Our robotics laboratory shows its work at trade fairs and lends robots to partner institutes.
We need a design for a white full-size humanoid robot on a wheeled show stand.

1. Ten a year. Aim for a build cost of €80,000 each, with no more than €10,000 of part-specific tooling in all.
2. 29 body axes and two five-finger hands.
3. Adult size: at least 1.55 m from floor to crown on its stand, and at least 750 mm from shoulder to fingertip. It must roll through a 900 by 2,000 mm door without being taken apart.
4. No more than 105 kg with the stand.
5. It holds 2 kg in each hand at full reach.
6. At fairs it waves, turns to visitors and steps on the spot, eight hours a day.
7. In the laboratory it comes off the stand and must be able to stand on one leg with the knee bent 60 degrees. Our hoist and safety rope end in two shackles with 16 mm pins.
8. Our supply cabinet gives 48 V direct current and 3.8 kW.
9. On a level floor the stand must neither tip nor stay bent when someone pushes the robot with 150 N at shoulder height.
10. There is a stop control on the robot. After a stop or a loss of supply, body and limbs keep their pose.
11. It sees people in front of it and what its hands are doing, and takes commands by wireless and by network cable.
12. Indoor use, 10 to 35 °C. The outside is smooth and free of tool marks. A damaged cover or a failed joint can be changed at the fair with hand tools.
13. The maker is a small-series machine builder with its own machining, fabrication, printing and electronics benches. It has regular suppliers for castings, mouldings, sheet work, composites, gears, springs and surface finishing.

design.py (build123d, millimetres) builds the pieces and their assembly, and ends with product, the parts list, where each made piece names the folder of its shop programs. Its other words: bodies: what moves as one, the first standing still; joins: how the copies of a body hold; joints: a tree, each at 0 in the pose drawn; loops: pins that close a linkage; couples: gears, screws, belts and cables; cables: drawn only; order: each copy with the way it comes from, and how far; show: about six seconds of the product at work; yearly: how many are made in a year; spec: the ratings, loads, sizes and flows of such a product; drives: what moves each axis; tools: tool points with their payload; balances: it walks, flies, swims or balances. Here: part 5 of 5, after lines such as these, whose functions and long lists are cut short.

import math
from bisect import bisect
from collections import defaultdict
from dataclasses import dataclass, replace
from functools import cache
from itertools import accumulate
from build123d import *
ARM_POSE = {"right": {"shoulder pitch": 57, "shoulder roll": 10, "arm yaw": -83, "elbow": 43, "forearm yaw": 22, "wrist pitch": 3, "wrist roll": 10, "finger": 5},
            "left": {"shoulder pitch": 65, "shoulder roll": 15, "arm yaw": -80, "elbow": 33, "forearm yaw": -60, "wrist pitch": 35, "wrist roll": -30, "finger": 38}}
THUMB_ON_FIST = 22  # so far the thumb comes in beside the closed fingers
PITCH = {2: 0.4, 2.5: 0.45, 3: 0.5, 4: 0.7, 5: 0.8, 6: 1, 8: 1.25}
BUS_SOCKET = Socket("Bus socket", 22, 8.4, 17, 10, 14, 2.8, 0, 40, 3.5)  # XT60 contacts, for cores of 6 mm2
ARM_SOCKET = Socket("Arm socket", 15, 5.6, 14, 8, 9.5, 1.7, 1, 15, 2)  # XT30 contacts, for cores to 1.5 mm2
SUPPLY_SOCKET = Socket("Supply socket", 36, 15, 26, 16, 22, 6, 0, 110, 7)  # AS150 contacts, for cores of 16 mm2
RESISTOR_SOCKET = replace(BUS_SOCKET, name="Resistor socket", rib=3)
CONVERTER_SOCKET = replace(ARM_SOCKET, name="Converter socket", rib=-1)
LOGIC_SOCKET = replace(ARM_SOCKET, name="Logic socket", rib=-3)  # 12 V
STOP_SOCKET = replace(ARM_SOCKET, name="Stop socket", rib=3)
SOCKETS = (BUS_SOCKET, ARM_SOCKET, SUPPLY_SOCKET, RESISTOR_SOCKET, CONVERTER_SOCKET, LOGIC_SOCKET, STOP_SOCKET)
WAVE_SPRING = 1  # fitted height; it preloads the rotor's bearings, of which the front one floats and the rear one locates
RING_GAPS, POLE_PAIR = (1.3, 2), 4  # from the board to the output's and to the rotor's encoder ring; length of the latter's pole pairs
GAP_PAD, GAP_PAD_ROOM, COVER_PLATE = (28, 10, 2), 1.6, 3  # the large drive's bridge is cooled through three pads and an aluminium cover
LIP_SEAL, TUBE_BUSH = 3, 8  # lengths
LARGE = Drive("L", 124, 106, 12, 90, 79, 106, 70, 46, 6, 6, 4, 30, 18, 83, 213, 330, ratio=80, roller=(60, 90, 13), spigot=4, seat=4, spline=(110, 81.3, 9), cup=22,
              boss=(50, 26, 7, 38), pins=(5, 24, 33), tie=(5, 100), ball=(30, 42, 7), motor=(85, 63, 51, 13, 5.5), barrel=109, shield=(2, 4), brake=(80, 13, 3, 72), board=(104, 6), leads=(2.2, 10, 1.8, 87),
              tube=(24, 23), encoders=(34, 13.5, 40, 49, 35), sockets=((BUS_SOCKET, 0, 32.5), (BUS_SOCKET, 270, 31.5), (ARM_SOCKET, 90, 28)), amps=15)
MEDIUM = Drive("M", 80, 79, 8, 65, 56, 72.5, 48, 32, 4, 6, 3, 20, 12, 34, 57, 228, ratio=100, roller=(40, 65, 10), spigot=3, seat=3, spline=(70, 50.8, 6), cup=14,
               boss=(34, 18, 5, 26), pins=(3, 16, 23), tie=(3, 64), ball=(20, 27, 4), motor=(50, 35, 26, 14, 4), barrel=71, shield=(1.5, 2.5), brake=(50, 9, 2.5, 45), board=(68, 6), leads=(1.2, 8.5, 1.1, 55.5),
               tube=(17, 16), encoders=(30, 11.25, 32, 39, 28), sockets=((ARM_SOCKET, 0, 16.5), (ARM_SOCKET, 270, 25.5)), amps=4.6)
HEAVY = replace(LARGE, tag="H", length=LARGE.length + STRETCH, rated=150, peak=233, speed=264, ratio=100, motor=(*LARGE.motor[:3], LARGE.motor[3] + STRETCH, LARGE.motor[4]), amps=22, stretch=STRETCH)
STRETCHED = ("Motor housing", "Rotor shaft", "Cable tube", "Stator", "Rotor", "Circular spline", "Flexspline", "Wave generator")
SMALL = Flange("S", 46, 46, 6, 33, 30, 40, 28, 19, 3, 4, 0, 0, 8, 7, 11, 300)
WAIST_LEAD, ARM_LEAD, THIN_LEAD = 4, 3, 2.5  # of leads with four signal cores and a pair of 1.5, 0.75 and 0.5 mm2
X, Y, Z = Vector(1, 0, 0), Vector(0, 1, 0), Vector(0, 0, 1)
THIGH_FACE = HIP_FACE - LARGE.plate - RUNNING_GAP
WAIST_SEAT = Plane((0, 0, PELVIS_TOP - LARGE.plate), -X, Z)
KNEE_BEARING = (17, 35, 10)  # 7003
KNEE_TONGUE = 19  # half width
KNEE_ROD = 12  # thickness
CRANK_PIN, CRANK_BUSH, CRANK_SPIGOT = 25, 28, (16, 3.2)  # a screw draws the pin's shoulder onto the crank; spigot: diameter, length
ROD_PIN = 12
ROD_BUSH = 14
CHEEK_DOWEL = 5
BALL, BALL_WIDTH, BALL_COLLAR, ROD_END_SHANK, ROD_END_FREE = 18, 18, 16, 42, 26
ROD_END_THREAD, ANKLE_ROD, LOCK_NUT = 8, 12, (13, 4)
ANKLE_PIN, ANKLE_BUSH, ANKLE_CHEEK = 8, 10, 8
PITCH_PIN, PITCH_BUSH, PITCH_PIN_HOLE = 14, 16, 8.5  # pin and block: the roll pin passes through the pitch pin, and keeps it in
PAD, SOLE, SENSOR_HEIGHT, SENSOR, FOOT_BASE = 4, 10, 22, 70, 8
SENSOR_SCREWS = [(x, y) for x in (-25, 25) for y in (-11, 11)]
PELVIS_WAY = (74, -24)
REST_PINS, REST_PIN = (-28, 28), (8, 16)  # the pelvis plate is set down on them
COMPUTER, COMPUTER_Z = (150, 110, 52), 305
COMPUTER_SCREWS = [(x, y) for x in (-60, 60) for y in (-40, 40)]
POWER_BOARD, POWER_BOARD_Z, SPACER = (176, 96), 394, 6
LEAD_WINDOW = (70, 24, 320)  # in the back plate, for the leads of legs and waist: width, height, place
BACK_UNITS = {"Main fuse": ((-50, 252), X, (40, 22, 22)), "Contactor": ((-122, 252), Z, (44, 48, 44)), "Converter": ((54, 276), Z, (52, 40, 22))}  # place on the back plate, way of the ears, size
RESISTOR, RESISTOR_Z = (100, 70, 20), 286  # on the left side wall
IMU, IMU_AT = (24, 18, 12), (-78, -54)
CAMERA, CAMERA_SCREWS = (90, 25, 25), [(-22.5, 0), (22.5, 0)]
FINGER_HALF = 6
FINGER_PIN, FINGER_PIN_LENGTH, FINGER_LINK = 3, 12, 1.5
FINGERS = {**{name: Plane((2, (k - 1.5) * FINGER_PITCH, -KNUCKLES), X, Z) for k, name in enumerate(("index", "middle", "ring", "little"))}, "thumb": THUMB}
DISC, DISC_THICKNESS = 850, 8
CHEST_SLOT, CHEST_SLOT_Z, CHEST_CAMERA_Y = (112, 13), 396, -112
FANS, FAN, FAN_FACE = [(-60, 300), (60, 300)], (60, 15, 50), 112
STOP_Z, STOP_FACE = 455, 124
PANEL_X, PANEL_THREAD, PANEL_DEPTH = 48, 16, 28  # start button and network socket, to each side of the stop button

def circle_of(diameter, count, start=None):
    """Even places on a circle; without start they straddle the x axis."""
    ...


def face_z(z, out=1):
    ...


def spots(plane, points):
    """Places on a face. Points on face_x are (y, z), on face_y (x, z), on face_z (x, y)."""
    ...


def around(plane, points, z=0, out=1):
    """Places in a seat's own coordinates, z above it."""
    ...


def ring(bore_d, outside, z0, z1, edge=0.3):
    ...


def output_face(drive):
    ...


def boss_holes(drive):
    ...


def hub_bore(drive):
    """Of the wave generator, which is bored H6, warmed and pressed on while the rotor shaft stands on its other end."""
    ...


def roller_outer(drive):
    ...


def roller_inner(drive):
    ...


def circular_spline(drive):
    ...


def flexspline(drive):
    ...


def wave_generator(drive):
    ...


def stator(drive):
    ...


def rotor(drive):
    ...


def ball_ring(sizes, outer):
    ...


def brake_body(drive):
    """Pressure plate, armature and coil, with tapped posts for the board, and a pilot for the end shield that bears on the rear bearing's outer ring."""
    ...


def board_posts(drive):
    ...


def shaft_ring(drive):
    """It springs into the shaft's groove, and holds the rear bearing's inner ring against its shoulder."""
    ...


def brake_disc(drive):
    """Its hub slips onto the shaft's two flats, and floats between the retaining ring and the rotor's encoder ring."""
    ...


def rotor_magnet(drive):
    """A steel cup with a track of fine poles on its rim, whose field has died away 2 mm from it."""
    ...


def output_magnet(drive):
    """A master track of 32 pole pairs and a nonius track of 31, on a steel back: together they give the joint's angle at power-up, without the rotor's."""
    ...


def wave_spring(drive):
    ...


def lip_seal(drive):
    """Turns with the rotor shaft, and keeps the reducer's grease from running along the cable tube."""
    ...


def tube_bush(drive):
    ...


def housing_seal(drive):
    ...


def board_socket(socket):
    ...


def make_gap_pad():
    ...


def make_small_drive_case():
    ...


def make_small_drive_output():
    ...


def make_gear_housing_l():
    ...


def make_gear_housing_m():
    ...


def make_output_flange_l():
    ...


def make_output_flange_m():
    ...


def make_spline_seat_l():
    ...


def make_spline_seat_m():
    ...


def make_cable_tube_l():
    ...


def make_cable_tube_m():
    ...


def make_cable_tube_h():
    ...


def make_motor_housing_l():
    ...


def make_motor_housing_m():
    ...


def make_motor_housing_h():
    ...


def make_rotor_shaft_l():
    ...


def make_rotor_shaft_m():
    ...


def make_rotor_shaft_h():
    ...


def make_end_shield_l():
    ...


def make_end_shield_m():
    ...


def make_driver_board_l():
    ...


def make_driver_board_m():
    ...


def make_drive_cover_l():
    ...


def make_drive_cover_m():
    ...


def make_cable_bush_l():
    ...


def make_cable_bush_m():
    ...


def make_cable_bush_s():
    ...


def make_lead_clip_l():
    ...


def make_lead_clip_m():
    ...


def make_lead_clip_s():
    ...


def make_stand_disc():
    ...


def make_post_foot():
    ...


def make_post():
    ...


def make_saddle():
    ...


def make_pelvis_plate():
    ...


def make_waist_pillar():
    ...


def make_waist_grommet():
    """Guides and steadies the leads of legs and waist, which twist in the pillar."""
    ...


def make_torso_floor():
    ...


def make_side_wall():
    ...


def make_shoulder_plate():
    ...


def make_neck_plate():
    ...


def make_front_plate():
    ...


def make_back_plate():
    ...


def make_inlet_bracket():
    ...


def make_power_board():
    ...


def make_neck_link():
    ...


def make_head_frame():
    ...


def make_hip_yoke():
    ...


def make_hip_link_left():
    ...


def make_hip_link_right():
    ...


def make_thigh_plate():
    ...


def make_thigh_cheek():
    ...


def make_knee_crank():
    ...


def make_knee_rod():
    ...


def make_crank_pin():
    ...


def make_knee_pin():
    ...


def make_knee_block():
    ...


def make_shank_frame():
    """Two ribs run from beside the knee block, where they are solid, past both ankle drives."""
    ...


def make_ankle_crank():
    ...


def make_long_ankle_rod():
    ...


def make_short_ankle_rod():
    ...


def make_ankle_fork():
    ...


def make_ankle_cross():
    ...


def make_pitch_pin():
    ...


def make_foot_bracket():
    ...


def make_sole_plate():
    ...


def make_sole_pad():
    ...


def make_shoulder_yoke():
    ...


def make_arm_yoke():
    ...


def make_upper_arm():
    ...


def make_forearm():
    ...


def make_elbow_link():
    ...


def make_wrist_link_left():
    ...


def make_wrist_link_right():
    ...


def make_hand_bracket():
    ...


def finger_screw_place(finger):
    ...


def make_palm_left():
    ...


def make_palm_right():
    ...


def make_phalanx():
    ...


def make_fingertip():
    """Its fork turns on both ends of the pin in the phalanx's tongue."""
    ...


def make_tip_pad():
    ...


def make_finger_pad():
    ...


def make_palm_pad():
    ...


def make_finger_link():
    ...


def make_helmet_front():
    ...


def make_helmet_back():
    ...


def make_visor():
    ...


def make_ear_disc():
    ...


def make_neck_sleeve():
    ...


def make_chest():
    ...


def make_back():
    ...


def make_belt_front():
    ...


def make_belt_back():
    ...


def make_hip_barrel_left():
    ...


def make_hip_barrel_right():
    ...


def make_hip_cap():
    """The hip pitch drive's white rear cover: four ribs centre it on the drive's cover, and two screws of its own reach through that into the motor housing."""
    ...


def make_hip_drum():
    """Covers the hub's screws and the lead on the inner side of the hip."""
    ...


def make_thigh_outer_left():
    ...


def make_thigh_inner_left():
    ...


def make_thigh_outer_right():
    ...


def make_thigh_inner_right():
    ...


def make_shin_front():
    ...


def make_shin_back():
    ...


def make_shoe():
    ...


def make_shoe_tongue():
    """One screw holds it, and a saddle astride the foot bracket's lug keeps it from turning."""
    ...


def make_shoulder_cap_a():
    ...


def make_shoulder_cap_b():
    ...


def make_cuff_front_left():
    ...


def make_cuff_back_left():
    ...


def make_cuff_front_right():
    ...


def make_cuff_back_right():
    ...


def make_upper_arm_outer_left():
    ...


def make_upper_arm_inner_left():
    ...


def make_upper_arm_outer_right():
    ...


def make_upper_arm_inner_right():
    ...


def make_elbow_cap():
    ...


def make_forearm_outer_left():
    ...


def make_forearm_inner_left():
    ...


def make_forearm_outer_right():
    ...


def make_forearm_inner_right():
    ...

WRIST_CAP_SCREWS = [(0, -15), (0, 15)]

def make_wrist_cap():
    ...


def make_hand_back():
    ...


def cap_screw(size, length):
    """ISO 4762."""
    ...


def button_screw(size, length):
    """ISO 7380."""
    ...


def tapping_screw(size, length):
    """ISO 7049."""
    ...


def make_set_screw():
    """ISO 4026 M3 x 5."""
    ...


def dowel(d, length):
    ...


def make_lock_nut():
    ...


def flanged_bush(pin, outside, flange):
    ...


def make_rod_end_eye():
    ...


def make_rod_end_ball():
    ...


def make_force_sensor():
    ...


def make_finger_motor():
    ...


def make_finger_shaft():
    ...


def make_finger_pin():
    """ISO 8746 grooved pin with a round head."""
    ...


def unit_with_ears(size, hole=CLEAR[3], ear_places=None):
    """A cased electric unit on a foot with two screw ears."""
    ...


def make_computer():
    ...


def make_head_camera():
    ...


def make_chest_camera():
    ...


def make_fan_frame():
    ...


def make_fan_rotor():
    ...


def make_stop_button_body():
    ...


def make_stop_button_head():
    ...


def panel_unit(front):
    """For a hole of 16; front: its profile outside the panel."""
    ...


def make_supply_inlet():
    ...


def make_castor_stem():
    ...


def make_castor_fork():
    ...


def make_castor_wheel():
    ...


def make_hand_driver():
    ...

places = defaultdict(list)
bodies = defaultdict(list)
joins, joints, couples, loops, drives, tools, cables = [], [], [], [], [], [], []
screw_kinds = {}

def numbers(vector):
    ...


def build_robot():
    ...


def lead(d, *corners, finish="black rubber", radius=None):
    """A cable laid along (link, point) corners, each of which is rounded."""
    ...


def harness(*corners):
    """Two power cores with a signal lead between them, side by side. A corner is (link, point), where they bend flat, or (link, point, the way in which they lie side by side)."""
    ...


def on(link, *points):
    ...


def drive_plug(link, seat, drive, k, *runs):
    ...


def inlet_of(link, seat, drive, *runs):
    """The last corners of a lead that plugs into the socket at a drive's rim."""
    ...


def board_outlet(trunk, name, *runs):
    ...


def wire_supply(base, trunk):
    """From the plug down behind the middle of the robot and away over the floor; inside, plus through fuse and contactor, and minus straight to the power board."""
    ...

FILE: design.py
def wire_trunk(base, trunk):
    (way_x, way_y), window, top = PELVIS_WAY, LEAD_WINDOW[2], COMPUTER_Z + COMPUTER[1] / 2
    (_, converter_z), _, (converter, _, _) = BACK_UNITS["Converter"]
    wire_supply(base, trunk)
    waist = [corner[:2] for corner in drive_plug(base, WAIST_SEAT, LARGE, 1, 13.2)[::-1]]
    lead(WAIST_LEAD, *board_outlet(trunk, "waist", 19), *on(trunk, (0, 26, window), (0, 24, 268), (0, 0, 226)), *waist)
    lead(WAIST_LEAD, *on(base, (IMU_AT[0], IMU_AT[1] + IMU[1] / 2, 97), (-way_x - 5, way_y, 97), (-way_x - 5, way_y, 20)), *[corner[:2] for corner in inlet_of(base, WAIST_SEAT, LARGE, 26)])
    (_, plug), = board_outlet(trunk, "converter")
    lead(WAIST_LEAD, *on(trunk, plug, (plug.X, plug.Y, converter_z + converter / 2)))
    start, corner = board_outlet(trunk, "resistor", 18)
    harness(start, (*corner, X), *on(trunk, (103, corner[1].Y, corner[1].Z)), (trunk, (103, RESISTOR[1] / 2, corner[1].Z), Z))
    lead(WAIST_LEAD, *board_outlet(trunk, "computer", 14), *on(trunk, (54, -20, 463), (54, -20, top)))
    lead(THIN_LEAD, *board_outlet(trunk, "stop", 9), *on(trunk, (0, 69, STOP_Z + 2), (0, STOP_FACE - 47, STOP_Z + 2)))
    lead(THIN_LEAD, *on(trunk, (-PANEL_X, STOP_FACE - PANEL_DEPTH, STOP_Z), (-PANEL_X, 84, STOP_Z), (-10.5, 84, STOP_Z)))  # the start button shares the stop button's lead
    lead(WAIST_LEAD, *on(trunk, (PANEL_X, STOP_FACE - PANEL_DEPTH, STOP_Z), (PANEL_X, 76, STOP_Z), (44, 46, 467), (42, -32, 467), (42, -32, top)), finish="blue rubber")  # network
    lead(THIN_LEAD, *board_outlet(trunk, "fans", 10), *on(trunk, (-66, 104, 450), (-66, 104, FANS[0][1] + FAN[0] / 2)))
    lead(THIN_LEAD, *on(trunk, *[(x - math.copysign(FAN[0] / 2, x), 104, z) for x, z in FANS]))
    lead(ARM_LEAD, *on(trunk, (20, CHEST_CAMERA_Y, CHEST_SLOT_Z), (20, -25, CHEST_SLOT_Z), (20, -25, top)))


order = build_robot()

# ================================================================ pieces
WHITE, BLACK, OLIVE, METAL = "#f1efea gloss paint", "#17181a paint", "#4b4a35 anodised aluminium", "aluminium"
ANODISED = "#1b1c1e anodised aluminium"
AL6061, AL7075, NYLON = "aluminium 6061-T6", "aluminium 7075-T6", "PA12"


def made(material, finish, *names):
    return {name: {"folder": name.lower().replace(" ", "_"), "material": material, "finish": finish} for name in names}


def pairs(*names):
    return [f"{name} {side}" for name in names for side in ("left", "right")]


def sized(*names):
    return [f"{name} {drive.tag}" for name in names for drive in (LARGE, MEDIUM)]


def bought(name, material, finish, grams, threads=()):
    return {"bought": name, "material": material, "finish": finish, "grams": grams, **({"threads": list(threads)} if threads else {})}


def threads(planes, size, depth, male=False, pitch=None):
    return [{"male": male, "d": size, "pitch": pitch or PITCH[size], "from": numbers(p.origin), "to": numbers(p.origin - p.z_dir * depth)} for p in planes]

def drive_parts(drive, size, torque, holding, grams):
    """The bought parts of a built drive: size of its gear, torque of its motor and of its brake; grams: output bearing, reducer, motor, brake, rotor bearing."""
    roller = "crossed roller bearing {} x {} x {}, sealed".format(*drive.roller)
    reducer = f"strain wave reducer, short cup component set {size}, {drive.ratio} to 1, {drive.rated} N m mean load, {drive.peak} N m peak, generator bore {hub_bore(drive)}, boss with three dowel holes"
    motor = f"frameless brushless motor kit 48 V, stator {drive.motor[0]}, stack {drive.motor[3]}, rotor bore {drive.motor[2]}, {torque} N m"
    ball = "thin section ball bearing {} x {} x {}, sealed".format(*drive.ball)
    brake = f"slim spring-applied brake {holding} N m with three tapped posts, holds at 16 V 1.3 W, lifts at 48 V, sliding hub, bore {drive.ball[0]} with two flats"
    parts = {"Roller outer ring": bought(roller, "bearing steel", "steel", 0.6 * grams[0]), "Roller inner ring": bought(roller, "bearing steel", "steel", 0.4 * grams[0]),
             "Circular spline": bought(reducer, "cast iron", "grey steel", 0.52 * grams[1]), "Wave generator": bought(reducer, "bearing steel", "bright steel", 0.28 * grams[1]),
             "Flexspline": bought(reducer, "alloy steel", "bright steel", 0.2 * grams[1], threads(around(Plane.XY, boss_holes(drive), drive.levels["cup"]), drive.screw, drive.boss[2])),
             "Stator": bought(motor, "copper on silicon steel", "copper", 0.7 * grams[2]), "Rotor": bought(motor, "steel ring with neodymium magnets", "nickel", 0.3 * grams[2]),
             "Ball outer ring": bought(ball, "bearing steel", "steel", 0.55 * grams[4]), "Ball inner ring": bought(ball, "bearing steel", "steel", 0.45 * grams[4]),
             "Wave spring": bought(f"wave washer for a bearing of {drive.ball[1]}, free height 2.5, {2 * drive.ball[0]} N at {WAVE_SPRING}", "spring steel", "blackened steel", drive.ball[1] / 50),
             "Lip seal": bought(f"rotary lip seal {drive.way + 2} x {drive.tube[0]} x {LIP_SEAL}", "rubber FKM", "brown rubber", 0.5),
             "Tube bush": bought(f"high-speed polymer sleeve bearing, bore {drive.way + 2}, outside {drive.tube[1]}, length {TUBE_BUSH}", "PPS-GF40", "black plastic", 1),
             "Brake body": bought(brake, "mild steel S235", "zinc steel", 0.88 * grams[3], threads(board_posts(drive), drive.brake[2], drive.board[1])),
             "Brake disc": bought(brake, "steel hub with linings", "black", 0.12 * grams[3]),
             "Rotor encoder ring": bought(f"axial multipole magnet ring, bore {drive.ball[0]}, {drive.encoders[4]} pole pairs of {POLE_PAIR} mm", "ferrite rubber on steel", "black", drive.encoders[3] // 3),
             "Output encoder ring": bought(f"axial nonius magnet ring, bore {drive.way + 2}, outside {drive.encoders[0]}, tracks of 32 and 31 pole pairs", "ferrite rubber on steel", "black", 8),
             "Spline pin": bought("hardened dowel pin ISO 8734 {} x {}".format(*drive.pins), "hardened steel", "steel", round(drive.pins[0] ** 2 * drive.pins[1] / 162, 1)),
             "Retaining ring": {**bought(f"open flat-wire snap ring for a shaft of {drive.ball[0]}, 0.65 thick", "spring steel", "steel", drive.ball[0] / 30), "flexible": True},
             "O-ring": {"bought": f"ORING {drive.spline[0]}x1.5", "material": "rubber NBR"}}
    return {drive.piece(name): entry for name, entry in parts.items() if not drive.stretch or name in STRETCHED}


SMALL_DRIVE = "hollow shaft servo actuator 46, 48 V, with a 0.1 N m motor, strain wave reducer 11 of 100 to 1, encoders and driver, 7 N m, plugs 6 across"
FINGER_DRIVE = "micro worm gear motor with a slotless brushless motor 12 x 24, 12 V 5 W, and Hall sensors, 20 rpm, 0.3 N m, shaft 4 with a flat"
ROD_END, CASTOR = "rod end M8, male, bore 8, high misalignment, with collars of 16", "swivel castor 50 x 18, stem M8 x 8, brake, 40 kg"
KNEE_BALL, FAN_UNIT, STOP = "angular contact ball bearing 7003, sealed", "axial fan 60 x 60 x 15, 12 V, 28 m3/h", "compact latching emergency stop switch for a 22 mm hole, mushroom 40, 2 NC"
INLET_UNIT = "panel connector M30 with its plug, 2 pins for 16 mm2, keyed, 100 A, with a cable clamp"
STANDARD = {"Screw": "ISO4762 M", "Button screw": "ISO7380 M", "Tapping screw": "TAPPING "}  # those of drives and frames are class 12.9, and are set with thread locker
pieces = {
    **made(NYLON, WHITE, "Helmet front", "Helmet back", "Chest", "Back", "Belt front", "Belt back", "Hip cap", "Shin front", "Shin back", "Shoe", "Shoe tongue", "Shoulder cap A", "Shoulder cap B", "Elbow cap",
           "Wrist cap", "Hand back", "Fingertip", *pairs("Thigh outer", "Thigh inner", "Cuff front", "Cuff back", "Upper arm outer", "Upper arm inner", "Forearm outer", "Forearm inner")),
    **made(NYLON, BLACK, "Ear disc", "Neck sleeve", *pairs("Hip barrel", "Palm"), "Drive cover M"),
    **made(NYLON, "white plastic", *sized("Cable bush", "Lead clip"), "Cable bush S", "Lead clip S"),
    **made(NYLON, "#55565a paint", "Hip drum"),
    **made("PETG", "#05070c gloss plastic", "Visor"),
    **made(AL7075, ANODISED, "Hip yoke", "Thigh plate", "Thigh cheek", "Knee crank", "Knee rod", "Shank frame", "Ankle crank", "Ankle fork", "Foot bracket", "Shoulder yoke", "Arm yoke",
           "Upper arm", "Elbow link", "Forearm", "Hand bracket", "Neck link", "Head frame", "Phalanx", "Sole plate", *pairs("Wrist link")),
    **made(AL7075, OLIVE, "Knee block", *pairs("Hip link")),
    **made(AL7075, METAL, "Pelvis plate", "Ankle cross", "Long ankle rod", "Short ankle rod", *sized("Output flange", "Spline seat", "Rotor shaft"), "Rotor shaft H"),
    **made(AL6061, "#2e2d24 anodised aluminium", *sized("Gear housing", "Motor housing"), "Motor housing H"),
    **made(AL6061, ANODISED, "Waist pillar", "Drive cover L"),
    **made(AL6061, METAL, "Torso floor", "Side wall", "Shoulder plate", "Neck plate", "Front plate", "Back plate", "Inlet bracket", *sized("End shield")),
    **made(AL6061, "dark grey anodised aluminium", *sized("Cable tube"), "Cable tube H"),
    **made("alloy steel 42CrMo4", "blackened steel", "Knee pin", "Crank pin", "Pitch pin"),
    **made(AL6061, "grey anodised aluminium", "Stand disc"),
    **made("stainless steel 304", "brushed stainless steel", "Post", "Post foot"),
    **made("stainless steel 304", BLACK, "Saddle", "Finger link"),
    **made("rubber NR", "black rubber", "Sole pad", "Waist grommet", "Tip pad", "Finger pad", "Palm pad"),
    **made("FR4", "green", "Power board", *sized("Driver board")),
    **drive_parts(LARGE, 32, 1.4, 2, (300, 510, 370, 260, 26)), **drive_parts(HEAVY, 32, 2.3, 2, (300, 510, 590, 260, 26)), **drive_parts(MEDIUM, 20, 0.5, 0.6, (150, 130, 160, 90, 6)),
    **{socket.name: bought(f"latching board socket with its plug, {socket.width} x {socket.height}, coding rib at {socket.rib}, 2 power contacts of {socket.contact} for {socket.amps} A and 4 signal pins",
                           "PA6-GF30", "yellow plastic", round(socket.width * socket.height * socket.depth / 350)) for socket in SOCKETS},
    "Gap pad": bought("self-adhesive thermal gap pad {} x {} x {}, 5 W/mK".format(*GAP_PAD), "silicone", "grey rubber", 1.7),
    "Small drive case": bought(SMALL_DRIVE, "aluminium", ANODISED, 230, threads(around(Plane.XY, circle_of(SMALL.mount_circle, 4)) + around(Plane.XY, WRIST_CAP_SCREWS, -SMALL.length, -1), 3, 7.5)),
    "Small drive output": bought(SMALL_DRIVE, "steel", "steel", 40, threads(around(Plane.XY, circle_of(SMALL.output_circle, 4), output_face(SMALL)), 3, 6.4)),
    "Finger motor": bought(FINGER_DRIVE, "steel", "zinc steel", 16, threads([finger_screw_place(Plane.XY).offset(-3)], 2, 5)),
    "Finger shaft": bought(FINGER_DRIVE, "steel", "steel", 1.6),
    "Set screw": {"bought": "ISO4026 M3x5"},
    "Finger pin": bought("grooved pin with round head ISO 8746 3 x 12", "steel", "steel", 0.9),
    "Fork pin": bought("hardened dowel pin ISO 8734 3 x 12", "hardened steel", "steel", 0.7),
    "Hand driver": bought("five-channel brushless motor driver module with CAN, 48 V in, 12 V 3 A out", "FR4", "green", 10),
    "Rod end eye": bought(ROD_END, "steel", "zinc steel", 26, threads([face_z(ROD_END_SHANK)], ROD_END_THREAD, 24, True)),
    "Rod end ball": bought(ROD_END, "bearing steel", "chrome", 16),
    "Lock nut": {"bought": "ISO4035 M8"},
    "Pitch bush": bought("flanged composite bush 14 x 16 x 7.5, flange 22", "bronze and PTFE on steel", "bronze", 4),
    "Crank bush": bought("PTFE-lined bronze sleeve bearing, bore 25, outside 28, length 12", "bronze and PTFE on steel", "bronze", 11),
    "Rest pin": {"bought": "ISO2338 8x16"},
    "Ankle bush": bought("flanged composite bush 8 x 10 x 7.5, flange 15", "bronze and PTFE on steel", "bronze", 2),
    "Rod bush": bought("PTFE-lined bronze sleeve bearing, bore 12, outside 14, length 12", "bronze and PTFE on steel", "bronze", 4),
    "Ankle pin": bought("hardened dowel pin ISO 8734 8 x 60", "hardened steel", "steel", 24),
    "Rod pin": bought("hardened dowel pin ISO 8734 12 x 36", "hardened steel", "steel", 32),
    "Dowel 3": {"bought": "ISO2338 3x10"}, "Dowel 4": {"bought": "ISO2338 4x12"}, "Dowel 5": {"bought": "ISO2338 5x16"},
    "Knee outer ring": bought(KNEE_BALL, "bearing steel", "steel", 26), "Knee inner ring": bought(KNEE_BALL, "bearing steel", "steel", 14),
    "Knee spacer": bought("ground spacer ring 17 x 24 x 3, chosen for the preload", "hardened steel", "steel", 5),
    "Knee washer": bought("large washer ISO 7093 M8", "steel", "zinc steel", 6),
    "Force sensor": bought("six-axis force sensor 70 x 22, 2000 N, 12 to 60 V, CAN", "aluminium", "dark grey anodised aluminium", 260, threads(spots(face_z(SENSOR_HEIGHT), SENSOR_SCREWS) + spots(face_z(0, -1), SENSOR_SCREWS), 5, 9)),
    "Computer": bought("fanless control computer 12 V 40 W with two CAN FD ports, two USB 3 ports, Ethernet, Wi-Fi with its antenna, and digital inputs and outputs", "aluminium", ANODISED, 1100, threads(spots(face_z(0, -1), COMPUTER_SCREWS), 4, 10)),
    "Main fuse": bought("covered fuse block with a bolt-down fuse 100 A 58 V, and a tap fused at 5 A", "PA6-GF30", "black plastic", 60),
    "Start button": bought("flush push button for a 16 mm hole, 1 NO", "stainless steel", "green plastic", 14, threads([face_z(0)], PANEL_THREAD, 12, True, 1)),
    "Network socket": bought("panel coupler M12 X-coded for a 16 mm hole, gigabit Ethernet, with its cap", "brass", "nickel", 24, threads([face_z(0)], PANEL_THREAD, 12, True, 1)),
    "Panel nut": bought("fixing ring M16 x 1", "brass", "nickel", 4, threads([face_z(4)], PANEL_THREAD, 4, False, 1)),
    "Contactor": bought("DC contactor 100 A, coil 12 V, with pre-charge and mirror contact", "PBT-GF30", "black plastic", 220),
    "Converter": bought("DC-DC converter 48 V to 12 V 120 W", "aluminium", "aluminium", 110),
    "Braking resistor": bought("braking resistor 2 ohm in an aluminium case, 100 W mean, pulses of 3 kJ, with thermal switch", "aluminium", "gold anodised aluminium", 260),
    "Inertial unit": bought("inertial measurement unit, 12 to 60 V, CAN", "aluminium", "orange anodised aluminium", 15),
    "Head camera": bought("stereo depth camera 90 x 25 x 25, USB 3, bus powered", "aluminium", "dark grey anodised aluminium", 72, threads(spots(face_z(0, -1), CAMERA_SCREWS), 3, 7)),
    "Chest camera": bought("stereo depth camera 90 x 25 x 25 with ears, USB", "aluminium", ANODISED, 78),
    "Spacer": bought("spacer sleeve 3.2 x 6 x 6", "PA6", "white plastic", 0.2),
    "Fan frame": bought(FAN_UNIT, "PBT-GF30", "black plastic", 24), "Fan rotor": bought(FAN_UNIT, "PBT-GF30", "dark grey plastic", 17),
    "Stop button body": bought(STOP, "PA6", "yellow plastic", 42, threads([face_z(0)], 22, 13, True, 1.5)), "Stop button head": bought(STOP, "PA6", "red plastic", 14),
    "Stop button nut": bought("fixing ring M22 x 1.5", "PA6", "grey plastic", 4, threads([face_z(6)], 22, 6, False, 1.5)),
    "Supply inlet": bought(INLET_UNIT, "PA6-GF30", "black plastic", 90, threads([face_z(0)], 30, 14, True, 1.5)),
    "Inlet nut": bought("fixing ring M30 x 1.5", "PA6", "black plastic", 6, threads([face_z(6)], 30, 6, False, 1.5)),
    "Castor stem": bought(CASTOR, "steel", "zinc steel", 25, threads([face_z(DISC_THICKNESS)], 8, DISC_THICKNESS, True)),
    "Castor fork": bought(CASTOR, "steel", "blackened steel", 70), "Castor wheel": bought(CASTOR, "rubber", "black rubber", 45),
    **{name: {"bought": f"{STANDARD[kind]}{size}x{length}"} for name, (kind, size, length) in screw_kinds.items()},
}


def copies(piece, shape):
    return [place * shape for place in places[piece]]


if __name__ == "__main__":
    assembly = Compound(children=[
        *copies("Helmet front", make_helmet_front()),  # Helmet front
        *copies("Helmet back", make_helmet_back()),  # Helmet back
        *copies("Chest", make_chest()),  # Chest
        *copies("Back", make_back()),  # Back
        *copies("Belt front", make_belt_front()),  # Belt front
        *copies("Belt back", make_belt_back()),  # Belt back
        *copies("Hip cap", make_hip_cap()),  # Hip cap
        *copies("Shin front", make_shin_front()),  # Shin front
        *copies("Shin back", make_shin_back()),  # Shin back
        *copies("Shoe", make_shoe()),  # Shoe
        *copies("Shoe tongue", make_shoe_tongue()),  # Shoe tongue
        *copies("Shoulder cap A", make_shoulder_cap_a()),  # Shoulder cap A
        *copies("Shoulder cap B", make_shoulder_cap_b()),  # Shoulder cap B
        *copies("Elbow cap", make_elbow_cap()),  # Elbow cap
        *copies("Wrist cap", make_wrist_cap()),  # Wrist cap
        *copies("Hand back", make_hand_back()),  # Hand back
        *copies("Fingertip", make_fingertip()),  # Fingertip
        *copies("Thigh outer left", make_thigh_outer_left()),  # Thigh outer left
        *copies("Thigh outer right", make_thigh_outer_right()),  # Thigh outer right
        *copies("Thigh inner left", make_thigh_inner_left()),  # Thigh inner left
        *copies("Thigh inner right", make_thigh_inner_right()),  # Thigh inner right
        *copies("Cuff front left", make_cuff_front_left()),  # Cuff front left
        *copies("Cuff front right", make_cuff_front_right()),  # Cuff front right
        *copies("Cuff back left", make_cuff_back_left()),  # Cuff back left
        *copies("Cuff back right", make_cuff_back_right()),  # Cuff back right
        *copies("Upper arm outer left", make_upper_arm_outer_left()),  # Upper arm outer left
        *copies("Upper arm outer right", make_upper_arm_outer_right()),  # Upper arm outer right
        *copies("Upper arm inner left", make_upper_arm_inner_left()),  # Upper arm inner left
        *copies("Upper arm inner right", make_upper_arm_inner_right()),  # Upper arm inner right
        *copies("Forearm outer left", make_forearm_outer_left()),  # Forearm outer left
        *copies("Forearm outer right", make_forearm_outer_right()),  # Forearm outer right
        *copies("Forearm inner left", make_forearm_inner_left()),  # Forearm inner left
        *copies("Forearm inner right", make_forearm_inner_right()),  # Forearm inner right
        *copies("Ear disc", make_ear_disc()),  # Ear disc
        *copies("Neck sleeve", make_neck_sleeve()),  # Neck sleeve
        *copies("Hip barrel left", make_hip_barrel_left()),  # Hip barrel left
        *copies("Hip barrel right", make_hip_barrel_right()),  # Hip barrel right
        *copies("Palm left", make_palm_left()),  # Palm left
        *copies("Palm right", make_palm_right()),  # Palm right
        *copies("Drive cover L", make_drive_cover_l()),  # Drive cover L
        *copies("Drive cover M", make_drive_cover_m()),  # Drive cover M
        *copies("Cable bush L", make_cable_bush_l()),  # Cable bush L
        *copies("Cable bush M", make_cable_bush_m()),  # Cable bush M
        *copies("Cable bush S", make_cable_bush_s()),  # Cable bush S
        *copies("Lead clip L", make_lead_clip_l()),  # Lead clip L
        *copies("Lead clip M", make_lead_clip_m()),  # Lead clip M
        *copies("Lead clip S", make_lead_clip_s()),  # Lead clip S
        *copies("Hip drum", make_hip_drum()),  # Hip drum
        *copies("Visor", make_visor()),  # Visor
        *copies("Hip yoke", make_hip_yoke()),  # Hip yoke
        *copies("Thigh plate", make_thigh_plate()),  # Thigh plate
        *copies("Thigh cheek", make_thigh_cheek()),  # Thigh cheek
        *copies("Knee crank", make_knee_crank()),  # Knee crank
        *copies("Knee rod", make_knee_rod()),  # Knee rod
        *copies("Shank frame", make_shank_frame()),  # Shank frame
        *copies("Ankle crank", make_ankle_crank()),  # Ankle crank
        *copies("Ankle fork", make_ankle_fork()),  # Ankle fork
        *copies("Foot bracket", make_foot_bracket()),  # Foot bracket
        *copies("Shoulder yoke", make_shoulder_yoke()),  # Shoulder yoke
        *copies("Arm yoke", make_arm_yoke()),  # Arm yoke
        *copies("Upper arm", make_upper_arm()),  # Upper arm
        *copies("Elbow link", make_elbow_link()),  # Elbow link
        *copies("Forearm", make_forearm()),  # Forearm
        *copies("Hand bracket", make_hand_bracket()),  # Hand bracket
        *copies("Neck link", make_neck_link()),  # Neck link
        *copies("Head frame", make_head_frame()),  # Head frame
        *copies("Phalanx", make_phalanx()),  # Phalanx
        *copies("Sole plate", make_sole_plate()),  # Sole plate
        *copies("Wrist link left", make_wrist_link_left()),  # Wrist link left
        *copies("Wrist link right", make_wrist_link_right()),  # Wrist link right
        *copies("Knee block", make_knee_block()),  # Knee block
        *copies("Hip link left", make_hip_link_left()),  # Hip link left
        *copies("Hip link right", make_hip_link_right()),  # Hip link right
        *copies("Pelvis plate", make_pelvis_plate()),  # Pelvis plate
        *copies("Ankle cross", make_ankle_cross()),  # Ankle cross
        *copies("Long ankle rod", make_long_ankle_rod()),  # Long ankle rod
        *copies("Short ankle rod", make_short_ankle_rod()),  # Short ankle rod
        *copies("Output flange L", make_output_flange_l()),  # Output flange L
        *copies("Output flange M", make_output_flange_m()),  # Output flange M
        *copies("Spline seat L", make_spline_seat_l()),  # Spline seat L
        *copies("Spline seat M", make_spline_seat_m()),  # Spline seat M
        *copies("Rotor shaft L", make_rotor_shaft_l()),  # Rotor shaft L
        *copies("Rotor shaft M", make_rotor_shaft_m()),  # Rotor shaft M
        *copies("Rotor shaft H", make_rotor_shaft_h()),  # Rotor shaft H
        *copies("Gear housing L", make_gear_housing_l()),  # Gear housing L
        *copies("Gear housing M", make_gear_housing_m()),  # Gear housing M
        *copies("Motor housing L", make_motor_housing_l()),  # Motor housing L
        *copies("Motor housing M", make_motor_housing_m()),  # Motor housing M
        *copies("Motor housing H", make_motor_housing_h()),  # Motor housing H
        *copies("Waist pillar", make_waist_pillar()),  # Waist pillar
        *copies("Torso floor", make_torso_floor()),  # Torso floor
        *copies("Side wall", make_side_wall()),  # Side wall
        *copies("Shoulder plate", make_shoulder_plate()),  # Shoulder plate
        *copies("Neck plate", make_neck_plate()),  # Neck plate
        *copies("Front plate", make_front_plate()),  # Front plate
        *copies("Back plate", make_back_plate()),  # Back plate
        *copies("Inlet bracket", make_inlet_bracket()),  # Inlet bracket
        *copies("End shield L", make_end_shield_l()),  # End shield L
        *copies("End shield M", make_end_shield_m()),  # End shield M
        *copies("Cable tube L", make_cable_tube_l()),  # Cable tube L
        *copies("Cable tube M", make_cable_tube_m()),  # Cable tube M
        *copies("Cable tube H", make_cable_tube_h()),  # Cable tube H
        *copies("Knee pin", make_knee_pin()),  # Knee pin
        *copies("Crank pin", make_crank_pin()),  # Crank pin
        *copies("Pitch pin", make_pitch_pin()),  # Pitch pin
        *copies("Stand disc", make_stand_disc()),  # Stand disc
        *copies("Post", make_post()),  # Post
        *copies("Post foot", make_post_foot()),  # Post foot
        *copies("Saddle", make_saddle()),  # Saddle
        *copies("Finger link", make_finger_link()),  # Finger link
        *copies("Sole pad", make_sole_pad()),  # Sole pad
        *copies("Waist grommet", make_waist_grommet()),  # Waist grommet
        *copies("Tip pad", make_tip_pad()),  # Tip pad
        *copies("Finger pad", make_finger_pad()),  # Finger pad
        *copies("Palm pad", make_palm_pad()),  # Palm pad
        *copies("Power board", make_power_board()),  # Power board
        *copies("Driver board L", make_driver_board_l()),  # Driver board L
        *copies("Driver board M", make_driver_board_m()),  # Driver board M
        *copies("Roller outer ring L", roller_outer(LARGE)),  # Roller outer ring L
        *copies("Roller inner ring L", roller_inner(LARGE)),  # Roller inner ring L
        *copies("Circular spline L", circular_spline(LARGE)),  # Circular spline L
        *copies("Wave generator L", wave_generator(LARGE)),  # Wave generator L
        *copies("Flexspline L", flexspline(LARGE)),  # Flexspline L
        *copies("Stator L", stator(LARGE)),  # Stator L
        *copies("Rotor L", rotor(LARGE)),  # Rotor L
        *copies("Ball outer ring L", ball_ring(LARGE.ball, True)),  # Ball outer ring L
        *copies("Ball inner ring L", ball_ring(LARGE.ball, False)),  # Ball inner ring L
        *copies("Brake body L", brake_body(LARGE)),  # Brake body L
        *copies("Brake disc L", brake_disc(LARGE)),  # Brake disc L
        *copies("Rotor encoder ring L", rotor_magnet(LARGE)),  # Rotor encoder ring L
        *copies("Output encoder ring L", output_magnet(LARGE)),  # Output encoder ring L
        *copies("O-ring L", housing_seal(LARGE)),  # O-ring L
        *copies("Wave spring L", wave_spring(LARGE)),  # Wave spring L
        *copies("Lip seal L", lip_seal(LARGE)),  # Lip seal L
        *copies("Tube bush L", tube_bush(LARGE)),  # Tube bush L
        *copies("Spline pin L", dowel(*LARGE.pins[:2])),  # Spline pin L
        *copies("Retaining ring L", shaft_ring(LARGE)),  # Retaining ring L
        *copies("Circular spline H", circular_spline(HEAVY)),  # Circular spline H
        *copies("Wave generator H", wave_generator(HEAVY)),  # Wave generator H
        *copies("Flexspline H", flexspline(HEAVY)),  # Flexspline H
        *copies("Stator H", stator(HEAVY)),  # Stator H
        *copies("Rotor H", rotor(HEAVY)),  # Rotor H
        *copies("Roller outer ring M", roller_outer(MEDIUM)),  # Roller outer ring M
        *copies("Roller inner ring M", roller_inner(MEDIUM)),  # Roller inner ring M
        *copies("Circular spline M", circular_spline(MEDIUM)),  # Circular spline M
        *copies("Wave generator M", wave_generator(MEDIUM)),  # Wave generator M
        *copies("Flexspline M", flexspline(MEDIUM)),  # Flexspline M
        *copies("Stator M", stator(MEDIUM)),  # Stator M
        *copies("Rotor M", rotor(MEDIUM)),  # Rotor M
        *copies("Ball outer ring M", ball_ring(MEDIUM.ball, True)),  # Ball outer ring M
        *copies("Ball inner ring M", ball_ring(MEDIUM.ball, False)),  # Ball inner ring M
        *copies("Brake body M", brake_body(MEDIUM)),  # Brake body M
        *copies("Brake disc M", brake_disc(MEDIUM)),  # Brake disc M
        *copies("Rotor encoder ring M", rotor_magnet(MEDIUM)),  # Rotor encoder ring M
        *copies("Output encoder ring M", output_magnet(MEDIUM)),  # Output encoder ring M
        *copies("O-ring M", housing_seal(MEDIUM)),  # O-ring M
        *copies("Wave spring M", wave_spring(MEDIUM)),  # Wave spring M
        *copies("Lip seal M", lip_seal(MEDIUM)),  # Lip seal M
        *copies("Tube bush M", tube_bush(MEDIUM)),  # Tube bush M
        *copies("Spline pin M", dowel(*MEDIUM.pins[:2])),  # Spline pin M
        *copies("Retaining ring M", shaft_ring(MEDIUM)),  # Retaining ring M
        *copies("Bus socket", board_socket(BUS_SOCKET)),  # Bus socket
        *copies("Arm socket", board_socket(ARM_SOCKET)),  # Arm socket
        *copies("Supply socket", board_socket(SUPPLY_SOCKET)),  # Supply socket
        *copies("Resistor socket", board_socket(RESISTOR_SOCKET)),  # Resistor socket
        *copies("Converter socket", board_socket(CONVERTER_SOCKET)),  # Converter socket
        *copies("Logic socket", board_socket(LOGIC_SOCKET)),  # Logic socket
        *copies("Stop socket", board_socket(STOP_SOCKET)),  # Stop socket
        *copies("Gap pad", make_gap_pad()),  # Gap pad
        *copies("Small drive case", make_small_drive_case()),  # Small drive case
        *copies("Small drive output", make_small_drive_output()),  # Small drive output
        *copies("Finger motor", make_finger_motor()),  # Finger motor
        *copies("Finger shaft", make_finger_shaft()),  # Finger shaft
        *copies("Set screw", make_set_screw()),  # Set screw
        *copies("Finger pin", make_finger_pin()),  # Finger pin
        *copies("Fork pin", dowel(FINGER_PIN, 2 * FINGER_HALF)),  # Fork pin
        *copies("Hand driver", make_hand_driver()),  # Hand driver
        *copies("Rod end eye", make_rod_end_eye()),  # Rod end eye
        *copies("Rod end ball", make_rod_end_ball()),  # Rod end ball
        *copies("Lock nut", make_lock_nut()),  # Lock nut
        *copies("Pitch bush", flanged_bush(PITCH_PIN, PITCH_BUSH, 22)),  # Pitch bush
        *copies("Ankle bush", flanged_bush(ANKLE_PIN, ANKLE_BUSH, 15)),  # Ankle bush
        *copies("Rod bush", ring(ROD_PIN + 0.06, ROD_BUSH, -KNEE_ROD / 2, KNEE_ROD / 2)),  # Rod bush
        *copies("Crank bush", ring(CRANK_PIN + 0.06, CRANK_BUSH, -KNEE_ROD / 2, KNEE_ROD / 2)),  # Crank bush
        *copies("Rest pin", dowel(*REST_PIN)),  # Rest pin
        *copies("Ankle pin", dowel(ANKLE_PIN, 60)),  # Ankle pin
        *copies("Rod pin", dowel(ROD_PIN, 36)),  # Rod pin
        *copies("Dowel 3", dowel(3, 10)),  # Dowel 3
        *copies("Dowel 4", dowel(4, 12)),  # Dowel 4
        *copies("Dowel 5", dowel(CHEEK_DOWEL, 16)),  # Dowel 5
        *copies("Knee outer ring", ball_ring(KNEE_BEARING, True)),  # Knee outer ring
        *copies("Knee inner ring", ball_ring(KNEE_BEARING, False)),  # Knee inner ring
        *copies("Knee spacer", ring(KNEE_BEARING[0] + 0.1, 24, 0, THIGH_FACE - KNEE_BEARING[2] - KNEE_TONGUE)),  # Knee spacer
        *copies("Knee washer", ring(8.4, 24, 0, 2, 0)),  # Knee washer
        *copies("Force sensor", make_force_sensor()),  # Force sensor
        *copies("Computer", make_computer()),  # Computer
        *copies("Contactor", unit_with_ears(BACK_UNITS["Contactor"][2])),  # Contactor
        *copies("Main fuse", unit_with_ears(BACK_UNITS["Main fuse"][2])),  # Main fuse
        *copies("Start button", panel_unit([(19, 0, 2), (12, 2, 3)])),  # Start button
        *copies("Network socket", panel_unit([(20, 0, 3), (15, 3, 14)])),  # Network socket
        *copies("Panel nut", ring(PANEL_THREAD, 21, 0, 4)),  # Panel nut
        *copies("Converter", unit_with_ears(BACK_UNITS["Converter"][2])),  # Converter
        *copies("Braking resistor", unit_with_ears(RESISTOR)),  # Braking resistor
        *copies("Inertial unit", unit_with_ears(IMU)),  # Inertial unit
        *copies("Head camera", make_head_camera()),  # Head camera
        *copies("Chest camera", make_chest_camera()),  # Chest camera
        *copies("Spacer", ring(3.2, 6, 0, SPACER, 0)),  # Spacer
        *copies("Fan frame", make_fan_frame()),  # Fan frame
        *copies("Fan rotor", make_fan_rotor()),  # Fan rotor
        *copies("Stop button body", make_stop_button_body()),  # Stop button body
        *copies("Stop button head", make_stop_button_head()),  # Stop button head
        *copies("Stop button nut", ring(22, 29, 0, 6)),  # Stop button nut
        *copies("Supply inlet", make_supply_inlet()),  # Supply inlet
        *copies("Inlet nut", ring(30, 38, 0, 6)),  # Inlet nut
        *copies("Castor stem", make_castor_stem()),  # Castor stem
        *copies("Castor fork", make_castor_fork()),  # Castor fork
        *copies("Castor wheel", make_castor_wheel()),  # Castor wheel
        *copies("Screw M8x16", cap_screw(8, 16)),  # Screw M8x16
        *copies("Screw M6x25", cap_screw(6, 25)),  # Screw M6x25
        *copies("Screw M5x60", cap_screw(5, 60)),  # Screw M5x60
        *copies("Screw M5x70", cap_screw(5, 70)),  # Screw M5x70
        *copies("Screw M5x20", cap_screw(5, 20)),  # Screw M5x20
        *copies("Screw M3x16", cap_screw(3, 16)),  # Screw M3x16
        *copies("Screw M6x16", cap_screw(6, 16)),  # Screw M6x16
        *copies("Screw M6x20", cap_screw(6, 20)),  # Screw M6x20
        *copies("Button screw M5x16", button_screw(5, 16)),  # Button screw M5x16
        *copies("Screw M5x16", cap_screw(5, 16)),  # Screw M5x16
        *copies("Screw M4x8", cap_screw(4, 8)),  # Screw M4x8
        *copies("Screw M4x20", cap_screw(4, 20)),  # Screw M4x20
        *copies("Screw M3x45", cap_screw(3, 45)),  # Screw M3x45
        *copies("Screw M2.5x12", cap_screw(2.5, 12)),  # Screw M2.5x12
        *copies("Screw M2.5x6", cap_screw(2.5, 6)),  # Screw M2.5x6
        *copies("Screw M4x10", cap_screw(4, 10)),  # Screw M4x10
        *copies("Screw M4x12", cap_screw(4, 12)),  # Screw M4x12
        *copies("Button screw M8x25", button_screw(8, 25)),  # Button screw M8x25
        *copies("Button screw M8x30", button_screw(8, 30)),  # Button screw M8x30
        *copies("Button screw M8x16", button_screw(8, 16)),  # Button screw M8x16
        *copies("Screw M3x8", cap_screw(3, 8)),  # Screw M3x8
        *copies("Screw M2x6", cap_screw(2, 6)),  # Screw M2x6
        *copies("Tapping screw 3.5x9.5", tapping_screw(3.5, 9.5)),  # Tapping screw 3.5x9.5
        *copies("Tapping screw 3.5x16", tapping_screw(3.5, 16)),  # Tapping screw 3.5x16
        *copies("Screw M3x6", cap_screw(3, 6)),  # Screw M3x6
        *copies("Screw M3x10", cap_screw(3, 10)),  # Screw M3x10
        *copies("Tapping screw 3.5x19", tapping_screw(3.5, 19)),  # Tapping screw 3.5x19
        *copies("Screw M3x12", cap_screw(3, 12)),  # Screw M3x12
        *copies("Tapping screw 3.5x13", tapping_screw(3.5, 13)),  # Tapping screw 3.5x13
        *copies("Tapping screw 3.5x22", tapping_screw(3.5, 22)),  # Tapping screw 3.5x22
    ])


def stride(side, share):
    return {f"{side} {axis}": share * angle for axis, angle in (("hip pitch", 22), ("knee", 40), ("ankle pitch", 14), ("hip roll", 7), ("hip yaw", 12), ("ankle roll", -7))}


def gesture(side, angles):
    *arm, grip = (angle - posed for angle, posed in zip(angles, ARM_POSE[side].values()))
    thumb = min(ARM_POSE[side]["finger"] + grip, THUMB_ON_FIST) - min(ARM_POSE[side]["finger"], THUMB_ON_FIST)
    return {**{f"{side} {axis}": angle for axis, angle in zip(ARM_POSE[side], arm)}, **{f"{side} {finger}": grip for finger in FINGERS}, f"{side} thumb": thumb}


def glance(waist, yaw, pitch):
    return {"waist": waist, "neck yaw": yaw, "neck pitch": pitch}


WAVE_OUT, WAVE_IN = (80, 40, 10, 85, 60, 0, -25, 0), (80, 40, -30, 95, 60, 15, 25, 0)
SWING_BACK, SWING_FORWARD = (-15, 22, -10, 55, 0, 0, 0, 92), (50, 18, -10, 70, 0, -10, 0, 92)

product = {
    "name": "Full-size humanoid robot on its show stand",
    "yearly": 10,
    "pieces": pieces,
    "bodies": dict(bodies),
    "joins": joins,
    "joints": joints,
    "loops": loops,
    "couples": couples,
    "drives": drives,
    "tools": tools,
    "balances": True,  # to walk, it is hoisted out of the saddle by the two eyes in its back, which then take the safety rope; the belt's front and the saddle's four screws come off first
    # 48 V, 80 A, and 160 A for 2 s: outside supply > red and black leads > inlet > 100 A main fuse > contactor > power board, all in single cores of 16 mm2
    #   Its slow fuses: each leg 40 A, on two cores of 6 mm2 (knee and hip pitch draw 40 A at rated torque and full speed, and 70 A for a second at peak); braking resistor 30 A, on 6 mm2;
    #   waist 15 A, on 1.5 mm2; each arm 10 A and the neck 3 A, on 0.75 and 0.5 mm2. The knee's driver board fuses the ankles' and the foot's thin leads with 10 A of their own
    # 12 V, 10 A: the main fuse's 5 A tap > converter > power board > computer with both cameras; through 1 A each the fans and the contactor's coil circuit, and through 0.5 A the stop pair
    # The 48 V pair, the CAN pair and the stop pair run down each limb from driver board to driver board, through the hollow shafts; as two cores and a signal lead as far as the knee, else in one lead:
    #   legs: hip yaw > roll > pitch > knee > upper ankle > lower ankle > force sensor; waist > inertial unit
    #   arms: shoulder pitch > roll > arm yaw > elbow > forearm yaw > wrist pitch > wrist roll > hand driver > five finger motors
    #   neck: yaw > pitch; each camera has a shielded USB 3 cable of its own to the computer
    #   The cores are fine-stranded, in silicone, and lie loose, so that a joint's twist only lays them in a helix. Each lead is drawn in with its contacts crimped on, which then click into its second plug
    # Each driver board makes its own 12 V, 5 V and 3.3 V, and feeds its motor (heavy 22 A and large 15 A, peak 38; medium 4.6 A, peak 8) and its brake by soldered leads
    #   It reads the joint's absolute angle from the output's nonius ring, and counts the rotor's from the fine poles of the other ring, whose field dies out within 3 mm
    #   It lifts the brake with 48 V for 0.2 s and then holds it at a third of that: 1.3 W a brake, 28 W for all
    # The power board switches the braking resistor on at 55 V and off at 53 V, through a gate driver: 27 A, 1.5 kW
    # The stop button opens the stop pair and the coil circuit, in which the resistor's thermal switch and a self-holding relay lie too: the motors lose their supply, the brakes close, and the computer stays on
    #   The relay closes again only by the start button; the computer can drop it, and so does an open resistor fuse. The computer reads the contactor's mirror contact
    # The computer takes commands and programs by Wi-Fi, or by the network socket beside the stop button
    # The finger motors' Hall cores lie with their leads, and the computer's enable and mirror cores with its lead; they aren't drawn
    "cables": cables,
    "order": order,
    "show": [
        {"move": {**gesture("right", WAVE_OUT), **glance(-20, -35, -8)}, "seconds": 1.2},
        {"move": gesture("right", WAVE_IN), "seconds": 0.5},
        {"move": gesture("right", WAVE_OUT), "seconds": 0.5},
        {"move": {**stride("right", 1), **gesture("right", SWING_BACK), **gesture("left", SWING_FORWARD), **glance(-10, 10, 10)}, "seconds": 1.3},
        {"move": {**stride("right", 0), **stride("left", 1), **gesture("right", SWING_FORWARD), **gesture("left", SWING_BACK), **glance(15, 30, 0)}, "seconds": 1.3},
        {"move": {**stride("left", 0), **gesture("right", ARM_POSE["right"].values()), **gesture("left", ARM_POSE["left"].values()), **glance(0, 0, 0)}, "seconds": 1.2},
    ],
    "spec": {"size": [None, None, 1730], "volts": 48, "watts": 3800, "grams": 105000},
}
